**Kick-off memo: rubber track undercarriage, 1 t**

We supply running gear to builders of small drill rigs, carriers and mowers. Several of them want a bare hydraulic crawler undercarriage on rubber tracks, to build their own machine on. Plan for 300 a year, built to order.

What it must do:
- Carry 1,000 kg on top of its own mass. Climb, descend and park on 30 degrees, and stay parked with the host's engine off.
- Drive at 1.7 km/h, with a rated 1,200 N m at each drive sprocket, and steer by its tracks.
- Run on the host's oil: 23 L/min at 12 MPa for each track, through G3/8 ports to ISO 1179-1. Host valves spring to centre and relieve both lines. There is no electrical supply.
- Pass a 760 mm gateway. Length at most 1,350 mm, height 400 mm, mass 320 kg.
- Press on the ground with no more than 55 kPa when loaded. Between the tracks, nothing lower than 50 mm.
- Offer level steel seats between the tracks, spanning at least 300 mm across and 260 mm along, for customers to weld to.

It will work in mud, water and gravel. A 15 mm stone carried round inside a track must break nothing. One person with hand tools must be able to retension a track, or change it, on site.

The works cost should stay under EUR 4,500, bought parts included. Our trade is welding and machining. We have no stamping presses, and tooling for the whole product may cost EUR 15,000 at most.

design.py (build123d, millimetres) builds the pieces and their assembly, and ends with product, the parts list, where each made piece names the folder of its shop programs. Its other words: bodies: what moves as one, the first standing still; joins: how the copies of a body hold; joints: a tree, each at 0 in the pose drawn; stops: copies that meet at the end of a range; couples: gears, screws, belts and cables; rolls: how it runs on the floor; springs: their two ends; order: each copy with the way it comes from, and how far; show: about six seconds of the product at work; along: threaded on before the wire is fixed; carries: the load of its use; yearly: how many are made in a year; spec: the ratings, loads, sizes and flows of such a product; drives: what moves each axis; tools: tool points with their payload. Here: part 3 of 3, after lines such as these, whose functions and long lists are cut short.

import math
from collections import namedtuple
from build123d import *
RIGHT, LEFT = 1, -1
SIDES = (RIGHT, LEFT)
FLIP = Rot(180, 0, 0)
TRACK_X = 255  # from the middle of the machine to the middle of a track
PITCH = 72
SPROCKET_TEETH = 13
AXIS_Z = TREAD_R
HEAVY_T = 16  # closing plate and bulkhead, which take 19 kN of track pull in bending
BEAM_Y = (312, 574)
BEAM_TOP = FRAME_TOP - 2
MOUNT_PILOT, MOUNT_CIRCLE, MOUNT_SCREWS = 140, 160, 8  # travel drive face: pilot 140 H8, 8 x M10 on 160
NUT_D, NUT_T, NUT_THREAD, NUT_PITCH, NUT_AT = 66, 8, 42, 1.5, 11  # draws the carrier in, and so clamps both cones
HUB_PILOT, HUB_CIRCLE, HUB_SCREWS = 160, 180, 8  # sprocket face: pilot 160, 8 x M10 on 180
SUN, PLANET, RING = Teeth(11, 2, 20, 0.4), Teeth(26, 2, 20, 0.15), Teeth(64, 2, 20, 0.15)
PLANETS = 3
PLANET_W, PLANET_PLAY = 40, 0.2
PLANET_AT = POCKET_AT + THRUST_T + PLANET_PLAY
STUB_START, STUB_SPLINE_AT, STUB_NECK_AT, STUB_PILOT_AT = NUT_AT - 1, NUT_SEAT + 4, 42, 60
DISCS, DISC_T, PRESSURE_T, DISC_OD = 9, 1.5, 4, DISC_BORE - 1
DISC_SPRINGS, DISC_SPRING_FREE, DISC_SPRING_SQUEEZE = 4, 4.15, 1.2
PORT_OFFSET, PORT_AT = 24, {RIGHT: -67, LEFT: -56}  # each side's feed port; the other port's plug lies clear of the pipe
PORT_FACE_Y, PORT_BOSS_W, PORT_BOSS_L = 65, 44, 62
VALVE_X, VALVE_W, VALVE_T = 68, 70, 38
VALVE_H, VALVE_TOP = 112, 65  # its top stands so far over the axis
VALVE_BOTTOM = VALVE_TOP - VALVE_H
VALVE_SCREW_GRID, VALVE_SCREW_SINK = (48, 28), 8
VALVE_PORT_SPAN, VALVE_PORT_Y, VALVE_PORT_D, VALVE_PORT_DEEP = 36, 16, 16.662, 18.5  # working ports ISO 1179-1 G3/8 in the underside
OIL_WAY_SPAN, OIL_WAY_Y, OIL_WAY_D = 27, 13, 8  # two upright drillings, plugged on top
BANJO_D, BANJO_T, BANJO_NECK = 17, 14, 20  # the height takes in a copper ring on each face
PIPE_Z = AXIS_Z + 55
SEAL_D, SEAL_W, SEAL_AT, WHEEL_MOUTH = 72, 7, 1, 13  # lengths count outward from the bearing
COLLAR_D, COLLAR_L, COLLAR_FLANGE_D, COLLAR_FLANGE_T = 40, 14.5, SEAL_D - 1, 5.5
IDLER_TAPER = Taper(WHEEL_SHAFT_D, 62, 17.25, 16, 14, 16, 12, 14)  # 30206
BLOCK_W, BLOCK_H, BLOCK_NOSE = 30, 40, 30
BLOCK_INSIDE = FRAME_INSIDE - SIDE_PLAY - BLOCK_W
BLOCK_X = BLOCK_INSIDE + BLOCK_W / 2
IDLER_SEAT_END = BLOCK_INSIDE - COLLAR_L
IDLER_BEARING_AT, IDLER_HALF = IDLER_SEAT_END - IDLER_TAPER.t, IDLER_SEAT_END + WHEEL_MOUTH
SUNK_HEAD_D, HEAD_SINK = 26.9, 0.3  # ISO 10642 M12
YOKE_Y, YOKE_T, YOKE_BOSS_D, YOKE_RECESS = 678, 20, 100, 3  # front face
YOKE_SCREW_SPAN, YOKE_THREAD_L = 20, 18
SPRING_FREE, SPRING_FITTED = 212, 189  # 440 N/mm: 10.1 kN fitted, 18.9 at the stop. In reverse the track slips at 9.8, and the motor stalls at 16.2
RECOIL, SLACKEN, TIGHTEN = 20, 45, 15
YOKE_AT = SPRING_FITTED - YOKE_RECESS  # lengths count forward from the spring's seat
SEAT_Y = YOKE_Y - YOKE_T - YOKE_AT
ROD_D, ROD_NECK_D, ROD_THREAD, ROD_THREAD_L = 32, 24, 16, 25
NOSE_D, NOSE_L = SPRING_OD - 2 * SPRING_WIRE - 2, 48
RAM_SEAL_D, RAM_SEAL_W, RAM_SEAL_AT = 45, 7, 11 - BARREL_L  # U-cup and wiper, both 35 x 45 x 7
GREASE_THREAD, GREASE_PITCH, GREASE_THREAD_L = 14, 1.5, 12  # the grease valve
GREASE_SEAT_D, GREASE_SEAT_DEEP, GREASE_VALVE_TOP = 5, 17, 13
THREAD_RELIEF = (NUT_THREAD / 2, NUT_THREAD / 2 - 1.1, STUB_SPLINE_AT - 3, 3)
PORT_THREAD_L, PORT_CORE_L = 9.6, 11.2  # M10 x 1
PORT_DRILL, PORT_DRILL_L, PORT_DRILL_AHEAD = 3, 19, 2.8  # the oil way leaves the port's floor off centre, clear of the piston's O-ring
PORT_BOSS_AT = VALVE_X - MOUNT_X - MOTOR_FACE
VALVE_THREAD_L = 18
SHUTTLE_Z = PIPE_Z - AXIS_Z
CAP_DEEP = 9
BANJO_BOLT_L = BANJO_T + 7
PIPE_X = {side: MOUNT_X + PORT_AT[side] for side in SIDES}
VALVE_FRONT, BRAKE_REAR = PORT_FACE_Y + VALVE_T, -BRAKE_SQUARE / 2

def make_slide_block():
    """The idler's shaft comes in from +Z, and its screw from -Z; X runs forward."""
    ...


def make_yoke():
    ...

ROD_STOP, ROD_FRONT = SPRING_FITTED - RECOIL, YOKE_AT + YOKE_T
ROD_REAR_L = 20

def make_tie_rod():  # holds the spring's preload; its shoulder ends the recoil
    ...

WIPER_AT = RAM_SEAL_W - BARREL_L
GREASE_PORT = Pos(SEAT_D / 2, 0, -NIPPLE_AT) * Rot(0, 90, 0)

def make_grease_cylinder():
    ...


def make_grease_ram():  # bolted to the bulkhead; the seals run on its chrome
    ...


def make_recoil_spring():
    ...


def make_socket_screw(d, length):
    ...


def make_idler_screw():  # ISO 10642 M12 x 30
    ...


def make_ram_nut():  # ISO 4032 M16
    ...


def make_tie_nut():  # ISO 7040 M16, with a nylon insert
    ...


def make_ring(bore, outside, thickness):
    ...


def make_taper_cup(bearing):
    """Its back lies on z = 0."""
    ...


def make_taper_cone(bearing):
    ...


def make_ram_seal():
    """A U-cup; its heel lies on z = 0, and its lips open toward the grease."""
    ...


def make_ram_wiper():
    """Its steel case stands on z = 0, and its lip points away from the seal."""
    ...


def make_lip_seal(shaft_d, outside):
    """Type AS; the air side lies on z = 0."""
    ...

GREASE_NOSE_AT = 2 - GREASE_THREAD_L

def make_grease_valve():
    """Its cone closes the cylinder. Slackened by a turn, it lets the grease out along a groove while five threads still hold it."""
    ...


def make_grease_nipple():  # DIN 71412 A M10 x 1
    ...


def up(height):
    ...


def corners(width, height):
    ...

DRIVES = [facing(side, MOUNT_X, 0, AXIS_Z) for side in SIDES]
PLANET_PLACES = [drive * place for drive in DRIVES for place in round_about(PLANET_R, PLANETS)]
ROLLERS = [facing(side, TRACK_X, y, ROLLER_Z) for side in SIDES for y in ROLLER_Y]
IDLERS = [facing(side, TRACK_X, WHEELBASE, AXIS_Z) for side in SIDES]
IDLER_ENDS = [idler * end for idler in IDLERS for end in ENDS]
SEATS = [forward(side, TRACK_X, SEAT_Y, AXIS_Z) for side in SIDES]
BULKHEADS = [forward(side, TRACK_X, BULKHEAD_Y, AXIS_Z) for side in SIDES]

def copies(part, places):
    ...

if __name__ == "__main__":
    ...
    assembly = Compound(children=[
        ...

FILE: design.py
        *copies(make_taper_cone(IDLER_TAPER), [p * up(IDLER_BEARING_AT) for p in IDLER_ENDS]),  # Idler bearing inner ring
        *copies(make_taper_cup(IDLER_TAPER), [p * up(IDLER_BEARING_AT) for p in IDLER_ENDS]),  # Idler bearing outer ring
        *copies(make_lip_seal(COLLAR_D, SEAL_D), [p * up(IDLER_SEAT_END + SEAL_AT + SEAL_W) * FLIP for p in IDLER_ENDS]),  # Idler seal
        *copies(make_slide_block(), [p * up(BLOCK_X) * FLIP for p in IDLER_ENDS]),  # Slide block
        *copies(make_idler_screw(), [p * up(BLOCK_INSIDE + BLOCK_W - HEAD_SINK) for p in IDLER_ENDS]),  # Idler screw
        *copies(make_yoke(), [p * up(YOKE_AT) for p in SEATS]),  # Yoke
        *copies(make_socket_screw(10, 35), [p * up(YOKE_AT) * q * FLIP for p in SEATS for q in corners(2 * BLOCK_X, YOKE_SCREW_SPAN)]),  # Yoke screw
        *copies(make_recoil_spring(), SEATS),  # Recoil spring
        *copies(make_tie_rod(), SEATS),  # Tie rod
        *copies(make_ring(17, 30, 3), [p * up(ROD_FRONT) for p in SEATS]),  # Tie washer
        *copies(make_tie_nut(), [p * up(ROD_FRONT + 3) for p in SEATS]),  # Tie nut
        *copies(make_grease_cylinder(), SEATS),  # Grease cylinder
        *copies(make_grease_valve(), [p * GREASE_PORT for p in SEATS]),  # Grease valve
        *copies(make_grease_nipple(), [p * GREASE_PORT * up(GREASE_VALVE_TOP) for p in SEATS]),  # Grease nipple
        *copies(make_ram_seal(), [p * up(RAM_SEAL_AT) for p in SEATS]),  # Ram seal
        *copies(make_ram_wiper(), [p * up(WIPER_AT) * FLIP for p in SEATS]),  # Ram wiper
        *copies(make_grease_ram(), BULKHEADS),  # Grease ram
        *copies(make_ring(17, 30, 3), [p * up(-HEAVY_T) * FLIP for p in BULKHEADS]),  # Ram washer
        *copies(make_ram_nut(), [p * up(-HEAVY_T - 3) * FLIP for p in BULKHEADS]),  # Ram nut
    ])


# ---- The product


def made(name, material, finish, **more):
    return {name: {"folder": name.lower().replace(" ", "_"), "material": material, "finish": finish, **more}}


def thread(male, d, pitch, start, end):
    return {"male": male, "d": d, "pitch": pitch, "from": list(start), "to": list(end)}


VALVE_THREADS = [thread(False, 10, 1, (0, VALVE_T, SHUTTLE_Z), (0, VALVE_T - PORT_THREAD_L, SHUTTLE_Z))] + [
    thread(False, d, pitch, (i * span / 2, y, z), (i * span / 2, y, z + depth)) for i in SIDES for d, pitch, span, y, z, depth in (
        (VALVE_PORT_D, 1.337, VALVE_PORT_SPAN, VALVE_PORT_Y, VALVE_BOTTOM, VALVE_PORT_DEEP), (10, 1, OIL_WAY_SPAN, OIL_WAY_Y, VALVE_TOP, -PORT_THREAD_L))]
PLUG_THREADS = [thread(True, 10, 1, (0, 0, -1.5), (0, 0, -8))]

RATED_TORQUE, STALL_TORQUE = 1200, 1210  # N m at the sprocket; 215 at the motor, 5.82 to 1, and 3% lost in the gears
SPROCKET_SPEED = 184  # degrees a second at 23 L/min, less 3% of leakage: 1.7 km/h
CREAM, BLACK = "#ece6d2 paint", "black paint"
S355, C45, CASE_STEEL, ALLOY_STEEL = "structural steel S355", "steel C45", "case-hardening steel 16MnCr5", "alloy steel 42CrMo4"
MOTOR = "short orbital hydraulic motor 125 mL/rev, 12 MPa, 23 L/min, 215 N m, SAE A pilot 82.55, 4 bolts on 106.4, spline SAE 15T 16/32"
VALVE = "double counterbalance valve with brake shuttle, G3/8, 40 L/min, 21 MPa, set to 16 MPa, pilot ratio 4.25"
HUB_BEARING = "taper roller bearing 32916, 80 x 110 x 20"
IDLER_BEARING = "taper roller bearing 30206, 30 x 62 x 17.25"
FACE_SEAL = "mechanical face seal DF, 116 x 144 x 21"
RING_STEEL = {"material": "bearing steel 100Cr6", "finish": "ground steel"}
CLIP_STEEL = {"material": "spring steel", "finish": "blackened spring steel"}
NITRILE = {"material": "rubber NBR", "finish": "black rubber"}
HARD_NITRILE = {**NITRILE, "material": "rubber NBR, 90 Shore A"}
BLACK_STEEL = {"finish": "blackened steel"}
COPPER_RING = {"bought": "flat sealing ring DIN 7603 10 x 13.5 x 1, copper, for M10", "material": "copper, annealed", "finish": "copper", "grams": 0.55}
SHIM_STEEL = {"material": "steel strip, cold rolled", "finish": "steel"}
URETHANE = {"material": "TPU", "finish": "blue plastic"}
WHEEL_SEAL = {"bought": "rotary shaft seal 40 x 72 x 7, type AS, nbr", "grams": 34, **NITRILE}
SCREW_PLUG = {"bought": "hydraulic screw plug ISO 9974-4 M10x1, form E, steel, hexagon socket 5, 400 bar", "material": "steel", "grams": 8, **BLACK_STEEL,
              "threads": PLUG_THREADS}

PIECES = {
    **made("Right side frame", S355, CREAM),
    **made("Left side frame", S355, CREAM),
    **made("Crossbeam", S355, CREAM),
    **made("Closing plate", S355, CREAM),
    **made("Motor plate", S355, CREAM),
    **made("Motor guard", S355, CREAM),
    **made("Bulkhead", S355, CREAM),
    **made("Guide rail", S355, CREAM),
    **made("Access cover", S355, CREAM),
    **made("Data plate", "aluminium 5052-H32", "#2f8a58 paint"),
    **made("Sprocket", "wear steel 450 HB", BLACK),
    **made("Spindle", "ductile iron", BLACK),
    **made("Hub", ALLOY_STEEL, BLACK),
    **made("Hub cover", C45, BLACK),
    **made("Carrier", ALLOY_STEEL, "steel", threads=[thread(True, NUT_THREAD, NUT_PITCH, (0, 0, STUB_START), (0, 0, THREAD_RELIEF[2]))]),  # bar sold hardened and tempered
    **made("Bearing spacer", C45, "steel"),
    **made("Bearing nut", C45, "blackened steel", threads=[thread(False, NUT_THREAD, NUT_PITCH, (0, 0, 0), (0, 0, NUT_T))]),
    **made("Planet pin", "bearing steel 100Cr6", "ground steel"),
    **made("Planet", CASE_STEEL, "steel"),
    **made("Sun shaft", CASE_STEEL, "steel"),
    **made("Brake housing", C45, BLACK),
    **made("Brake hub", CASE_STEEL, "steel"),
    **made("Steel disc", C45, "steel"),
    **made("Pressure plate", C45, "steel"),
    **made("Spring plate", C45, "steel"),
    **made("Brake piston", C45, "steel"),
    **made("Right brake pipe", "mild steel S235", BLACK),
    **made("Left brake pipe", "mild steel S235", BLACK),
    **made("Roller", C45, BLACK),
    **made("Roller shaft", ALLOY_STEEL, "blackened steel"),  # bar sold hardened and tempered
    **made("Roller collar", C45, "blackened steel"),
    **made("Idler", "ductile iron", BLACK),
    **made("Idler shaft", C45, "blackened steel"),
    **made("Slide block", S355, "zinc steel"),
    **made("Yoke", S355, BLACK),
    **made("Recoil spring", "spring steel", BLACK),
    **made("Tie rod", C45, "zinc steel", threads=[thread(True, ROD_THREAD, 2, (0, 0, NOSE_L - ROD_REAR_L), (0, 0, NOSE_L - 4)),
                                                  thread(True, ROD_THREAD, 2, (0, 0, ROD_FRONT + 6), (0, 0, ROD_FRONT + ROD_THREAD_L))]),
    **made("Grease cylinder", C45, BLACK, threads=[thread(False, ROD_THREAD, 2, (0, 0, NOSE_L), (0, 0, NOSE_L - ROD_REAR_L - 4))]),
    **made("Grease ram", C45, "chrome"),
    "Rubber track": {"bought": "endless rubber track belt 150 x 72 x 37, steel cores and cords", "material": "rubber NR", "finish": "#2b2c2f rubber", "grams": 26000},
    "Motor case": {"bought": MOTOR, "material": "cast iron", "finish": BLACK, "grams": 3900, "threads": [
        thread(False, 8, 1.25, (PORT_FACE_Y, p.position.Y, PORT_BOSS_AT + p.position.X), (PORT_FACE_Y - VALVE_THREAD_L, p.position.Y, PORT_BOSS_AT + p.position.X))
        for p in corners(*VALVE_SCREW_GRID)]},
    "Motor shaft": {"bought": MOTOR, "material": CASE_STEEL, "finish": "steel", "grams": 400},
    "Right valve": {"bought": VALVE, "material": "steel", "finish": BLACK, "grams": 2100, "threads": VALVE_THREADS},
    "Left valve": {"bought": VALVE, "material": "steel", "finish": BLACK, "grams": 2100, "threads": VALVE_THREADS},
    "Valve plug": {"bought": VALVE, "material": "steel", "finish": BLACK, "grams": 7.3, "threads": PLUG_THREADS},
    "Valve cartridge": {"bought": VALVE, "material": "steel", "finish": "brass", "grams": 110},
    "Port plug": {"bought": "threaded port plug G3/8", "material": "PA6", "finish": "dark grey plastic", "grams": 3,
                  "threads": [thread(True, VALVE_PORT_D, 1.337, (0, 0, 0), (0, 0, -CAP_DEEP))]},
    "Banjo": {"bought": "banjo fitting M10x1 for 6 mm tube, with cutting ring", "material": "steel", "grams": 22, **BLACK_STEEL},
    "Banjo bolt": {"bought": "hollow screw M10x1 x 21, sold with the banjo", "material": "steel", "grams": 17, **BLACK_STEEL,
                   "threads": [thread(True, 10, 1, (0, 0, 3 - BANJO_T), (0, 0, -BANJO_BOLT_L))]},
    "Hub bearing outer ring": {"bought": HUB_BEARING, "grams": 190, **RING_STEEL},
    "Hub bearing inner ring": {"bought": HUB_BEARING, "grams": 370, **RING_STEEL},
    "Face seal fixed half": {"bought": FACE_SEAL, "material": "cast iron, hardened and lapped", "finish": "ground steel", "grams": 160},
    "Face seal turning half": {"bought": FACE_SEAL, "material": "cast iron, hardened and lapped", "finish": "ground steel", "grams": 160},
    "Face seal rubber": {"bought": FACE_SEAL, "grams": 25, **NITRILE},
    "Needle bearing needles": {"bought": "needle roller bearing cage K 20 x 26 x 20", "grams": 22, **RING_STEEL},
    "Thrust washer": {"bought": "hardened thrust washer AS 2035, 20 x 35 x 1", "grams": 5, **RING_STEEL},
    "Lock pin": {"bought": "slotted spring pin ISO 8752 3 x 16, heavy duty, 6.32 kN", "grams": 0.53, "flexible": True, **CLIP_STEEL},
    "Roller bearing inner ring": {"bought": "ball bearing 6206, 30 x 62 x 16", "grams": 65, **RING_STEEL},
    "Roller bearing outer ring": {"bought": "ball bearing 6206, 30 x 62 x 16", "grams": 135, **RING_STEEL},
    "Idler bearing inner ring": {"bought": IDLER_BEARING, "grams": 154, **RING_STEEL},
    "Idler bearing outer ring": {"bought": IDLER_BEARING, "grams": 76, **RING_STEEL},
    "Roller seal": WHEEL_SEAL,
    "Idler seal": WHEEL_SEAL,
    "Cover circlip": {"bought": "bore circlip DIN 472 138 x 4, groove 142 x 4.15", "grams": 104, **CLIP_STEEL},
    "Brake circlip": {"bought": "bore circlip DIN 472 82 x 2.5, groove 85.5 x 2.65", "grams": 25, **CLIP_STEEL},
    "Roller shim": {"bought": "shim ring 30 x 42 x 2, steel, DIN 988", "grams": 10.6, **SHIM_STEEL},  # 1.5 to 3 thick, chosen to suit the welded frame
    "Idler shim": {"bought": "shim ring 30 x 42 x 1, steel, DIN 988", "grams": 5.3, **SHIM_STEEL},  # chosen for 0.05 of end play in the bearings
    "Friction disc": {"bought": "wet friction disc 72 x 1.5, 20 inner teeth, sintered bronze on steel", "material": "sintered bronze", "finish": "bronze", "grams": 30},
    "Disc spring": {"bought": "disc spring DIN 2093 C, 63 x 31 x 1.8, 4240 N", "grams": 33, **CLIP_STEEL},
    "Thrust ball": {"bought": "BALL 10"},
    "Cover O-ring": {"bought": "ORING 130x3", **NITRILE},
    "Housing O-ring": {"bought": "ORING 86x2", **NITRILE},
    "Motor O-ring": {"bought": "ORING 82x2", **NITRILE},
    "Small piston O-ring": {"bought": "ORING 52x3", **HARD_NITRILE},
    "Large piston O-ring": {"bought": "ORING 74x3", **HARD_NITRILE},
    "Valve O-ring": {"bought": "ORING 9x2", **NITRILE},
    "Ram seal": {"bought": "hydraulic rod seal 35 x 45 x 7, polyurethane u-cup, 400 bar", "grams": 4.2, **URETHANE},
    "Ram wiper": {"bought": "rod wiper seal 35 x 45 x 7/10, polyurethane in a steel case", "grams": 12, **URETHANE},
    "Sealing ring": COPPER_RING,
    "Banjo ring": COPPER_RING,
    "Oil plug": {"bought": "screw plug DIN908 M10x1, steel, hexagon socket 5", "material": "mild steel S235", "finish": "zinc steel", "grams": 7.3, "threads": PLUG_THREADS},
    "Bleed plug": SCREW_PLUG,
    "Gauge plug": SCREW_PLUG,
    "Grease valve": {"bought": "track adjuster grease valve M14x1.5, with check valve and bleed groove, 600 bar", "material": "steel", "finish": "zinc steel", "grams": 32,
                     "threads": [thread(True, GREASE_THREAD, GREASE_PITCH, (0, 0, 2), (0, 0, GREASE_NOSE_AT)),
                                 thread(False, 10, 1, (0, 0, GREASE_VALVE_TOP), (0, 0, GREASE_VALVE_TOP - 7.5))]},
    "Grease nipple": {"bought": "grease nipple M10x1, DIN 71412 A, straight", "material": "zinc steel", "finish": "zinc steel", "grams": 6.1,
                      "threads": [thread(True, 10, 1, (0, 0, -5.5), (0, 0, 0))]},
    # The socket screws are class 12.9
    "Cover screw": {"bought": "ISO4762 M6x10", **BLACK_STEEL},
    "Sprocket screw": {"bought": "ISO4762 M10x35", **BLACK_STEEL},
    "Mounting screw": {"bought": "ISO4762 M10x25", **BLACK_STEEL},
    "Motor screw": {"bought": "ISO4762 M10x110", **BLACK_STEEL},
    "Valve screw": {"bought": "ISO4762 M8x45", **BLACK_STEEL},
    "Yoke screw": {"bought": "ISO4762 M10x35", **BLACK_STEEL},
    "Idler screw": {"bought": "ISO10642 M12x30", **BLACK_STEEL},
    "Fill plug": {"bought": "ISO4026 M8x8", **BLACK_STEEL},
    "Nut lock screw": {"bought": "ISO4026 M5x8", **BLACK_STEEL},
    "Roller bolt": {"bought": "ISO4017 M12x25", **BLACK_STEEL},
    "Roller washer": {"bought": "hardened washer 13 x 28 x 4", "material": ALLOY_STEEL, "grams": 15, **BLACK_STEEL},
    "Tie washer": {"bought": "ISO7089 M16"},
    "Tie nut": {"bought": "ISO7040 M16"},
    "Ram washer": {"bought": "ISO7089 M16"},
    "Ram nut": {"bought": "ISO4032 M16"},
}

BODIES, JOINS, JOINTS, COUPLES, STOPS, SPRINGS, DRIVE_LIST, ORDER = {"chassis": []}, [], [], [], [], [], [], []
ACROSS, AHEAD, UPWARD = [1, 0, 0], [0, 1, 0], [0, 0, 1]
BEHIND, BELOW = [0, -1, 0], [0, 0, -1]


def each(name, index, count=1):
    """The copies of a piece in unit number index, where every unit has count of them."""
    return [f"{name}-{index * count + k + 1}" for k in range(count)]


def put(names, way=None, travel=None):
    names = [names] if isinstance(names, str) else list(names)
    return {"put": names, "from": way, "travel": travel} if way else {"put": names}


def built_aside(name, steps, way, travel):
    return [{"group": name, "steps": steps}, put("@" + name, way, travel)]


def thread_locker(screws, host):
    JOINS.extend([screw, host, "glue"] for screw in screws)  # medium strength: it lets go to a spanner


def hinge(name, on, at, axis=ACROSS):
    JOINTS.append({"name": name, "type": "hinge", "on": on, "moves": name, "at": list(at), "axis": axis})


def wheel_unit(kind, index, body, on, place, outward):
    """A roller or idler with its shaft, bearings, seals and collars. Gives the steps that build it, and the copies that stand still."""
    ways = (outward, [-v for v in outward])
    number = index if kind == "Roller" else len(ROLLERS) + index
    (wheel,), (shaft,), (plug,), collars = each(kind, index), each(f"{kind} shaft", index), each("Fill plug", number), each("Roller collar", number, 2)
    inner, outer, seals, shims = (each(f"{kind} {part}", index, 2) for part in ("bearing inner ring", "bearing outer ring", "seal", "shim"))
    BODIES[body] = [wheel, *outer, *seals]
    JOINS.extend([part, wheel, "press"] for part in outer + seals)
    thread_locker([*collars, plug], shaft)  # it seals them too
    hinge(body, on, place.position)

    def both_ends(parts, travel):
        return [put(part, way, travel) for part, way in zip(parts, ways)]

    bearings, closing = both_ends(zip(inner, outer), 60), both_ends(seals, 50) + both_ends(collars, 40)
    if kind == "Roller":
        steps = [put(wheel), bearings[1], put(shaft, outward, 160), bearings[0], *closing, *both_ends(shims, 15)]
    else:
        steps = [put(wheel), put(shaft, outward, 120), *both_ends(shims, 60), *bearings, *closing]
    return steps + [put(plug, outward, 50)], [shaft, plug, *inner, *collars, *shims]  # the plug follows 50 mL of gear oil


def side_frame_steps(i, side, hand):
    """MAG fillet welds throughout. The drives' seats and pilots are milled in line once the whole chassis is welded."""
    frame = f"{hand.title()} side frame-1"
    (closing,), (plate,), (guard,), (bulkhead,) = (each(name, i) for name in ("Closing plate", "Motor plate", "Motor guard", "Bulkhead"))
    rails = each("Guide rail", i, 4)
    JOINS.extend([part, frame, "weld"] for part in (*rails, bulkhead, closing, "Crossbeam-1", "Crossbeam-2"))
    JOINS.extend([[plate, closing, "weld"], [guard, closing, "weld"], [guard, plate, "weld"]])
    upper, lower = (rails[1::2], rails[::2]) if side == RIGHT else (rails[::2], rails[1::2])
    return [put(frame), put(upper, AHEAD, 340), put(lower, AHEAD, 340), put(bulkhead, BELOW, 200), put(closing, BEHIND, 30), put(plate, BEHIND, 30),
            put(guard, [-side, 0, 0], 40)]

def gear_steps(i, side, hand):
    outward, inward = [side, 0, 0], [-side, 0, 0]
    (spindle, hub, carrier, nut, sun, cover, cover_ring, cover_clip, ball, fixed_seal, turning_seal, sprocket) = (each(name, i)[0] for name in (
        "Spindle", "Hub", "Carrier", "Bearing nut", "Sun shaft", "Hub cover", "Cover O-ring", "Cover circlip", "Thrust ball", "Face seal fixed half",
        "Face seal turning half", "Sprocket"))
    cups, cones, lock_screws, (turning_rubber, fixed_rubber) = (each(name, i, 2) for name in (
        "Hub bearing outer ring", "Hub bearing inner ring", "Nut lock screw", "Face seal rubber"))
    pins, lock_pins, planets, plugs, plug_rings = (each(name, i, 3) for name in ("Planet pin", "Lock pin", "Planet", "Oil plug", "Sealing ring"))
    wheel = f"{hand} sprocket"

    BODIES[wheel] = [hub, sprocket, *each("Sprocket screw", i, HUB_SCREWS), *cups, turning_seal, turning_rubber, cover, cover_ring, cover_clip, ball, *plugs, *plug_rings]
    hinge(wheel, "chassis", (side * TRACK_X, 0, AXIS_Z))
    JOINS.extend([part, carrier, "press"] for part in pins + lock_pins)
    JOINS.extend([part, hub, "press"] for part in (*cups, turning_rubber))
    JOINS.extend([[fixed_rubber, spindle, "press"], [ball, cover, "press"], [cover_clip, hub, "snap"], [cover_ring, cover, "snap"]])  # O-rings are stretched into their grooves
    thread_locker(each("Mounting screw", i, MOUNT_SCREWS), spindle)
    thread_locker(each("Sprocket screw", i, HUB_SCREWS), hub)
    thread_locker(lock_screws, nut)

    cage = [put(carrier)]
    for k, planet in enumerate(planets):
        index, name = i * PLANETS + k, f"{hand} planet {k + 1}"
        place, needles, washers = PLANET_PLACES[index], each("Needle bearing needles", index, 2), each("Thrust washer", index, 2)
        radial = list(place.position - DRIVES[i].position)
        BODIES[name] = [planet]
        hinge(name, "chassis", (place * up(PLANET_AT + PLANET_W / 2)).position)
        COUPLES.append({"follows": name, "drive": wheel, "ratio": RING.count / PLANET.count, "between": [planet, hub]})
        cage += built_aside(name, [put(planet), put(needles[0], outward, 30), put(needles[1], inward, 30)], radial, 60)
        cage += [put(washers, radial, 45), put(pins[k], outward, 65), put(lock_pins[k], radial, 20)]
    hub_steps = [put(hub), put(cups[0], inward, 40), put(cups[1], outward, 100), put([turning_seal, turning_rubber], inward, 30)]
    return [put(spindle), put([fixed_seal, fixed_rubber], outward, 70), put(cones[0], outward, 50), put(each("Bearing spacer", i), outward, 30),
            *built_aside(f"{hand} hub", hub_steps, outward, 70), put(cones[1], outward, 100),
            *built_aside(f"{hand} carrier", cage, outward, 140), put(nut, inward, 60), put(lock_screws, inward, 60), put(sun, inward, 170),
            *built_aside(f"{hand} cover", [put(cover), put(ball, inward, 15), put(cover_ring, inward, 15)], outward, 30),
            put(cover_clip, outward, 20), put(plug_rings, outward, 15), put(plugs, outward, 20)]


def brake_steps(i, side, hand):
    outward, inward = [side, 0, 0], [-side, 0, 0]
    (housing, plug, face_ring, motor_ring, brake_hub, piston, small_ring, large_ring, plate, clip, case, shaft, sun) = (each(name, i)[0] for name in (
        "Brake housing", "Bleed plug", "Housing O-ring", "Motor O-ring", "Brake hub", "Brake piston", "Small piston O-ring", "Large piston O-ring",
        "Spring plate", "Brake circlip", "Motor case", "Motor shaft", "Sun shaft"))
    friction, (first, last), rotor = each("Friction disc", i, DISCS), each("Pressure plate", i, 2), f"{hand} motor"

    BODIES[rotor] = [shaft, sun, brake_hub, *friction]
    hinge(rotor, "chassis", (side * TRACK_X, 0, AXIS_Z))
    COUPLES.append({"follows": rotor, "drive": f"{hand} planet 1", "ratio": -PLANET.count / SUN.count, "between": [sun, each("Planet", i, PLANETS)[0]]})
    DRIVE_LIST.append({"joint": f"{hand} sprocket", "by": [case, shaft], "rated": RATED_TORQUE, "peak": STALL_TORQUE, "speed": SPROCKET_SPEED, "brake": True})
    JOINS.extend([[clip, housing, "snap"], [small_ring, piston, "snap"], [large_ring, piston, "snap"]])
    thread_locker(each("Motor screw", i, 4), *each("Spindle", i))
    thread_locker(each("Valve screw", i, 4), case)

    discs = [first, *[disc for pair in zip(friction, [*each("Steel disc", i, DISCS - 1), last]) for disc in pair]]
    unit = [put(housing), put(plug, BEHIND, 15), put(each("Gauge plug", i, 2), AHEAD, 15), put(face_ring, outward, 10),
            *built_aside(f"{hand} piston", [put(piston), put(small_ring, outward, 35), put(large_ring, inward, 20)], inward, 80),
            *[put(spring, inward, 35) for spring in each("Disc spring", i, DISC_SPRINGS)], put(plate, inward, 25), put(clip, inward, 20)]  # under a press
    return [put(brake_hub, inward, 60), *[put(disc, inward, 80) for disc in discs], *built_aside(f"{hand} brake", unit, inward, 50),
            put(motor_ring, inward, 10), put([case, shaft], inward, 60), put(each("Motor screw", i, 4), inward, 120)]


def hydraulic_steps(i, side, hand):
    pipe, banjos, bolts = f"{hand.title()} brake pipe-1", each("Banjo", i, 2), each("Banjo bolt", i, 2)
    rings = each("Banjo ring", i, 4)
    JOINS.extend([pipe, banjo, "crimp"] for banjo in banjos)  # a nut drives a cutting ring into the pipe, and can be undone
    from_behind = [[0, -BANJO_BOLT_L - 2, 0], [-side * 120, 0, 0], [0, 0, 150]]
    valve = [put([f"{hand.title()} valve-1", *each("Valve cartridge", i), *each("Valve plug", i, 2)]), put(each("Valve O-ring", i, 2), BEHIND, 10)]
    return [*built_aside(f"{hand} valve", valve, AHEAD, 30), put(each("Valve screw", i, 4), AHEAD, 55), put(rings[0], AHEAD, 30), {"put": [rings[2]], "path": from_behind},
            {"group": f"{hand} pipe", "steps": [put(pipe), put(banjos[0], [-side, 0, 0], 15), put(banjos[1], BELOW, 15)]},
            {"put": [f"@{hand} pipe"], "path": [[0, 0, 20], [-side * 70, 0, 0], [0, 0, 150]]},
            put(rings[1], AHEAD, 30), put(bolts[0], AHEAD, 30), {"put": [rings[3]], "path": from_behind}, {"put": [bolts[1]], "path": from_behind},
            put(each("Port plug", i, 2), BELOW, 20)]


def idler_steps(i, side, hand):
    outward, inward, x = [side, 0, 0], [-side, 0, 0], side * TRACK_X
    yoke, spring, rod, washer, nut, cylinder, valve, nipple, ram, ram_seal, wiper, shaft = (each(name, i)[0] for name in (
        "Yoke", "Recoil spring", "Tie rod", "Tie washer", "Tie nut", "Grease cylinder", "Grease valve", "Grease nipple", "Grease ram", "Ram seal", "Ram wiper", "Idler shaft"))
    blocks, end_screws, screws = each("Slide block", i, 2), each("Idler screw", i, 2), each("Yoke screw", i, 4)
    tension, recoil, idler = f"{hand} tension", f"{hand} recoil", f"{hand} idler"
    BODIES[tension] = [cylinder, valve, nipple, ram_seal, wiper, rod, washer, nut, spring]
    JOINTS.append({"name": tension, "type": "slide", "on": "chassis", "moves": tension, "at": [x, SEAT_Y, AXIS_Z], "axis": AHEAD,
                   "range": [-SLACKEN, TIGHTEN], "holds_by": "load"})  # the grease valve locks in the grease that holds it, and the taut track ends its way forward
    JOINTS.append({"name": recoil, "type": "slide", "on": tension, "moves": recoil, "at": [x, YOKE_Y, AXIS_Z], "axis": AHEAD, "range": [-RECOIL, 0]})
    STOPS.extend([{"joint": tension, "at": -SLACKEN, "between": [cylinder, ram]}, {"joint": recoil, "at": -RECOIL, "between": [yoke, rod]},
                  {"joint": recoil, "at": 0, "between": [yoke, washer]}])
    SPRINGS.append({"copy": spring, "from": [tension, [x, SEAT_Y, AXIS_Z]], "to": [recoil, [x, SEAT_Y + SPRING_FITTED, AXIS_Z]]})
    wheel, standing = wheel_unit("Idler", i, idler, recoil, IDLERS[i], outward)
    BODIES[recoil] = [yoke, *screws, *blocks, *end_screws, *standing]
    COUPLES.append({"follows": idler, "drive": f"{hand} sprocket", "between": [*each("Idler", i), *each("Sprocket", i)], "belt": each("Rubber track", i)[0]})
    wheel += [step for k, way in enumerate((outward, inward)) for step in (put(blocks[k], way, 30), put(end_screws[k], way, 40))]
    unit = [put(cylinder), put(ram_seal, BEHIND, 25), put(wiper, BEHIND, 15), put(valve, outward, 25), put(nipple, outward, 15), put(rod, AHEAD, 30),
            put(spring, AHEAD, 240), put(yoke, AHEAD, 50), put(washer, AHEAD, 30), put(nut, AHEAD, 30),  # under a press
            *built_aside(f"{hand} idler", wheel, AHEAD, 60), put(screws, BEHIND, 45), put(ram, BEHIND, 90)]
    JOINS.extend([[ram_seal, cylinder, "snap"], [wiper, cylinder, "press"]])  # the seal is folded into its groove
    for k, block in enumerate(blocks):
        thread_locker(screws[2 * k:2 * k + 2], block)
    thread_locker(end_screws, shaft)
    thread_locker([rod], cylinder)
    thread_locker(each("Ram nut", i), ram)
    return [*built_aside(f"{hand} tensioner", unit, AHEAD, 650), put(each("Ram washer", i), BEHIND, 130), put(each("Ram nut", i), BEHIND, 130)]


def roller_steps(i, side, hand):
    outward, inward, steps = [side, 0, 0], [-side, 0, 0], []
    for k, where in enumerate(("rear", "front")):
        index, name = 2 * i + k, f"{hand} {where} roller"
        washers, bolts = (each(f"Roller {part}", index, 2) for part in ("washer", "bolt"))
        unit, _ = wheel_unit("Roller", index, name, "chassis", ROLLERS[index], outward)
        COUPLES.append({"follows": name, "drive": f"{hand} sprocket", "between": [*each("Roller", index), *each("Sprocket", i)], "belt": each("Rubber track", i)[0]})
        thread_locker(bolts, *each("Roller shaft", index))
        steps += built_aside(name, unit, BELOW, 80)
        steps += [step for j, way in enumerate((outward, inward)) for step in (put(washers[j], way, 10), put(bolts[j], way, 35))]
    return steps


HANDS = [(0, RIGHT, "right"), (1, LEFT, "left")]
ORDER += [{"group": "right side", "steps": side_frame_steps(*HANDS[0])}, put("@right side"), put(["Crossbeam-1", "Crossbeam-2"], [-1, 0, 0], 30),
          *built_aside("left side", side_frame_steps(*HANDS[1]), [-1, 0, 0], 30)]
for i, side, hand in HANDS:
    outward, inward = [side, 0, 0], [-side, 0, 0]
    ORDER += idler_steps(i, side, hand) + roller_steps(i, side, hand) + built_aside(f"{hand} drive", gear_steps(i, side, hand) + brake_steps(i, side, hand), outward, 200)
    ORDER += [{"put": each("Mounting screw", 2 * i + k, MOUNT_SCREWS // 2), "path": [[-side * 105, 0, 0], [0, 0, way * side * 180]]} for k, way in enumerate(SIDES)]
    ORDER += [put(each("Sprocket", i), outward, 100), put(each("Sprocket screw", i, HUB_SCREWS), outward, 45)]
for i, side, hand in HANDS:
    ORDER += hydraulic_steps(i, side, hand)
    # The track is endless: it is hooked over the sprocket and levered over the idler, which is drawn back for this
    ORDER += [{"put": each("Rubber track", i), "in_place": "wound"}, put(each("Access cover", i), [side, 0, 0], 20), put(each("Cover screw", i, 2), [side, 0, 0], 20)]
ORDER.append(put("Data plate-1", ACROSS, 10))
JOINS.append(["Data plate-1", "Right side frame-1", "glue"])
TURN_TRAVEL = SPROCKET_TEETH * PITCH


def oil_ways(side):
    """From each working port into the motor, and from the valve's shuttle to the brake's piston."""
    ways = [((x, PORT_FACE_Y + OIL_WAY_Y, AXIS_Z + VALVE_BOTTOM + 15), (x, PORT_FACE_Y - 10, AXIS_Z), 6) for x in (side * VALVE_X + i * OIL_WAY_SPAN / 2 for i in SIDES)]
    ways.append(((side * VALVE_X, VALVE_FRONT - 12, PIPE_Z), (side * PIPE_X[side] + PORT_DRILL_AHEAD, BRAKE_REAR + 13, AXIS_Z - PORT_OFFSET), 2))
    return [{"of": "hydraulic oil", "bar": 120, "in": list(start), "out": list(end), "bore": bore} for start, end, bore in ways]


def drive_to(distance, seconds):
    angle = -360 * distance / TURN_TRAVEL
    return {"move": {"roll": distance, "right sprocket": angle, "left sprocket": angle}, "seconds": seconds}


product = {
    "name": "Hydraulic rubber track undercarriage, 1 t",
    "yearly": 300,
    "pieces": PIECES,
    "bodies": BODIES,
    "joins": JOINS,
    "joints": JOINTS,
    "stops": STOPS,
    "couples": COUPLES,
    "springs": SPRINGS,
    "drives": DRIVE_LIST,
    # Supply: no electrics. The host gives each motor 23 L/min at 12 MPa through the two G3/8 ports of its valve.
    # The valve's shuttle feeds the brake through the steel pipe; without pressure the disc springs stop the drive.
    "rolls": {"along": AHEAD, "wheels": []},
    "tools": [{"on": "Crossbeam-1", "at": [0, sum(BEAM_Y) / 2, BEAM_TOP], "payload_kg": 1000}],
    "carries": [{"on": ["Crossbeam-1", "Crossbeam-2"], "newtons": 9810}],
    "order": ORDER,
    "show": [drive_to(TURN_TRAVEL, 2), drive_to(0, 2),
             {"move": {"right sprocket": -180, "left sprocket": 180}, "seconds": 1.2},
             {"move": {"right recoil": -RECOIL, "left recoil": -RECOIL}, "seconds": 0.4},
             {"move": {"right recoil": 0, "left recoil": 0}, "seconds": 0.4}],
    "spec": {"grams": 250000,
             "mates": [["Right valve-1", "G3/8"], ["Left valve-1", "G3/8"]],
             "loads": [{"joint": f"{hand} sprocket", "newton_metres": RATED_TORQUE} for _, _, hand in HANDS]
             + [{"in": housing, "bar": 120} for housing in each("Brake housing", 0, 2)]
             + [{"on": "Idler-1", "newtons": 16100, "way": BEHIND}, {"in": "Grease cylinder-1", "bar": 230},  # the rated torque in reverse
                {"on": "Roller-2", "newtons": 6200, "way": UPWARD}],  # half the loaded machine on one roller
             "flows": [flow for side in SIDES for flow in oil_ways(side)]},
}
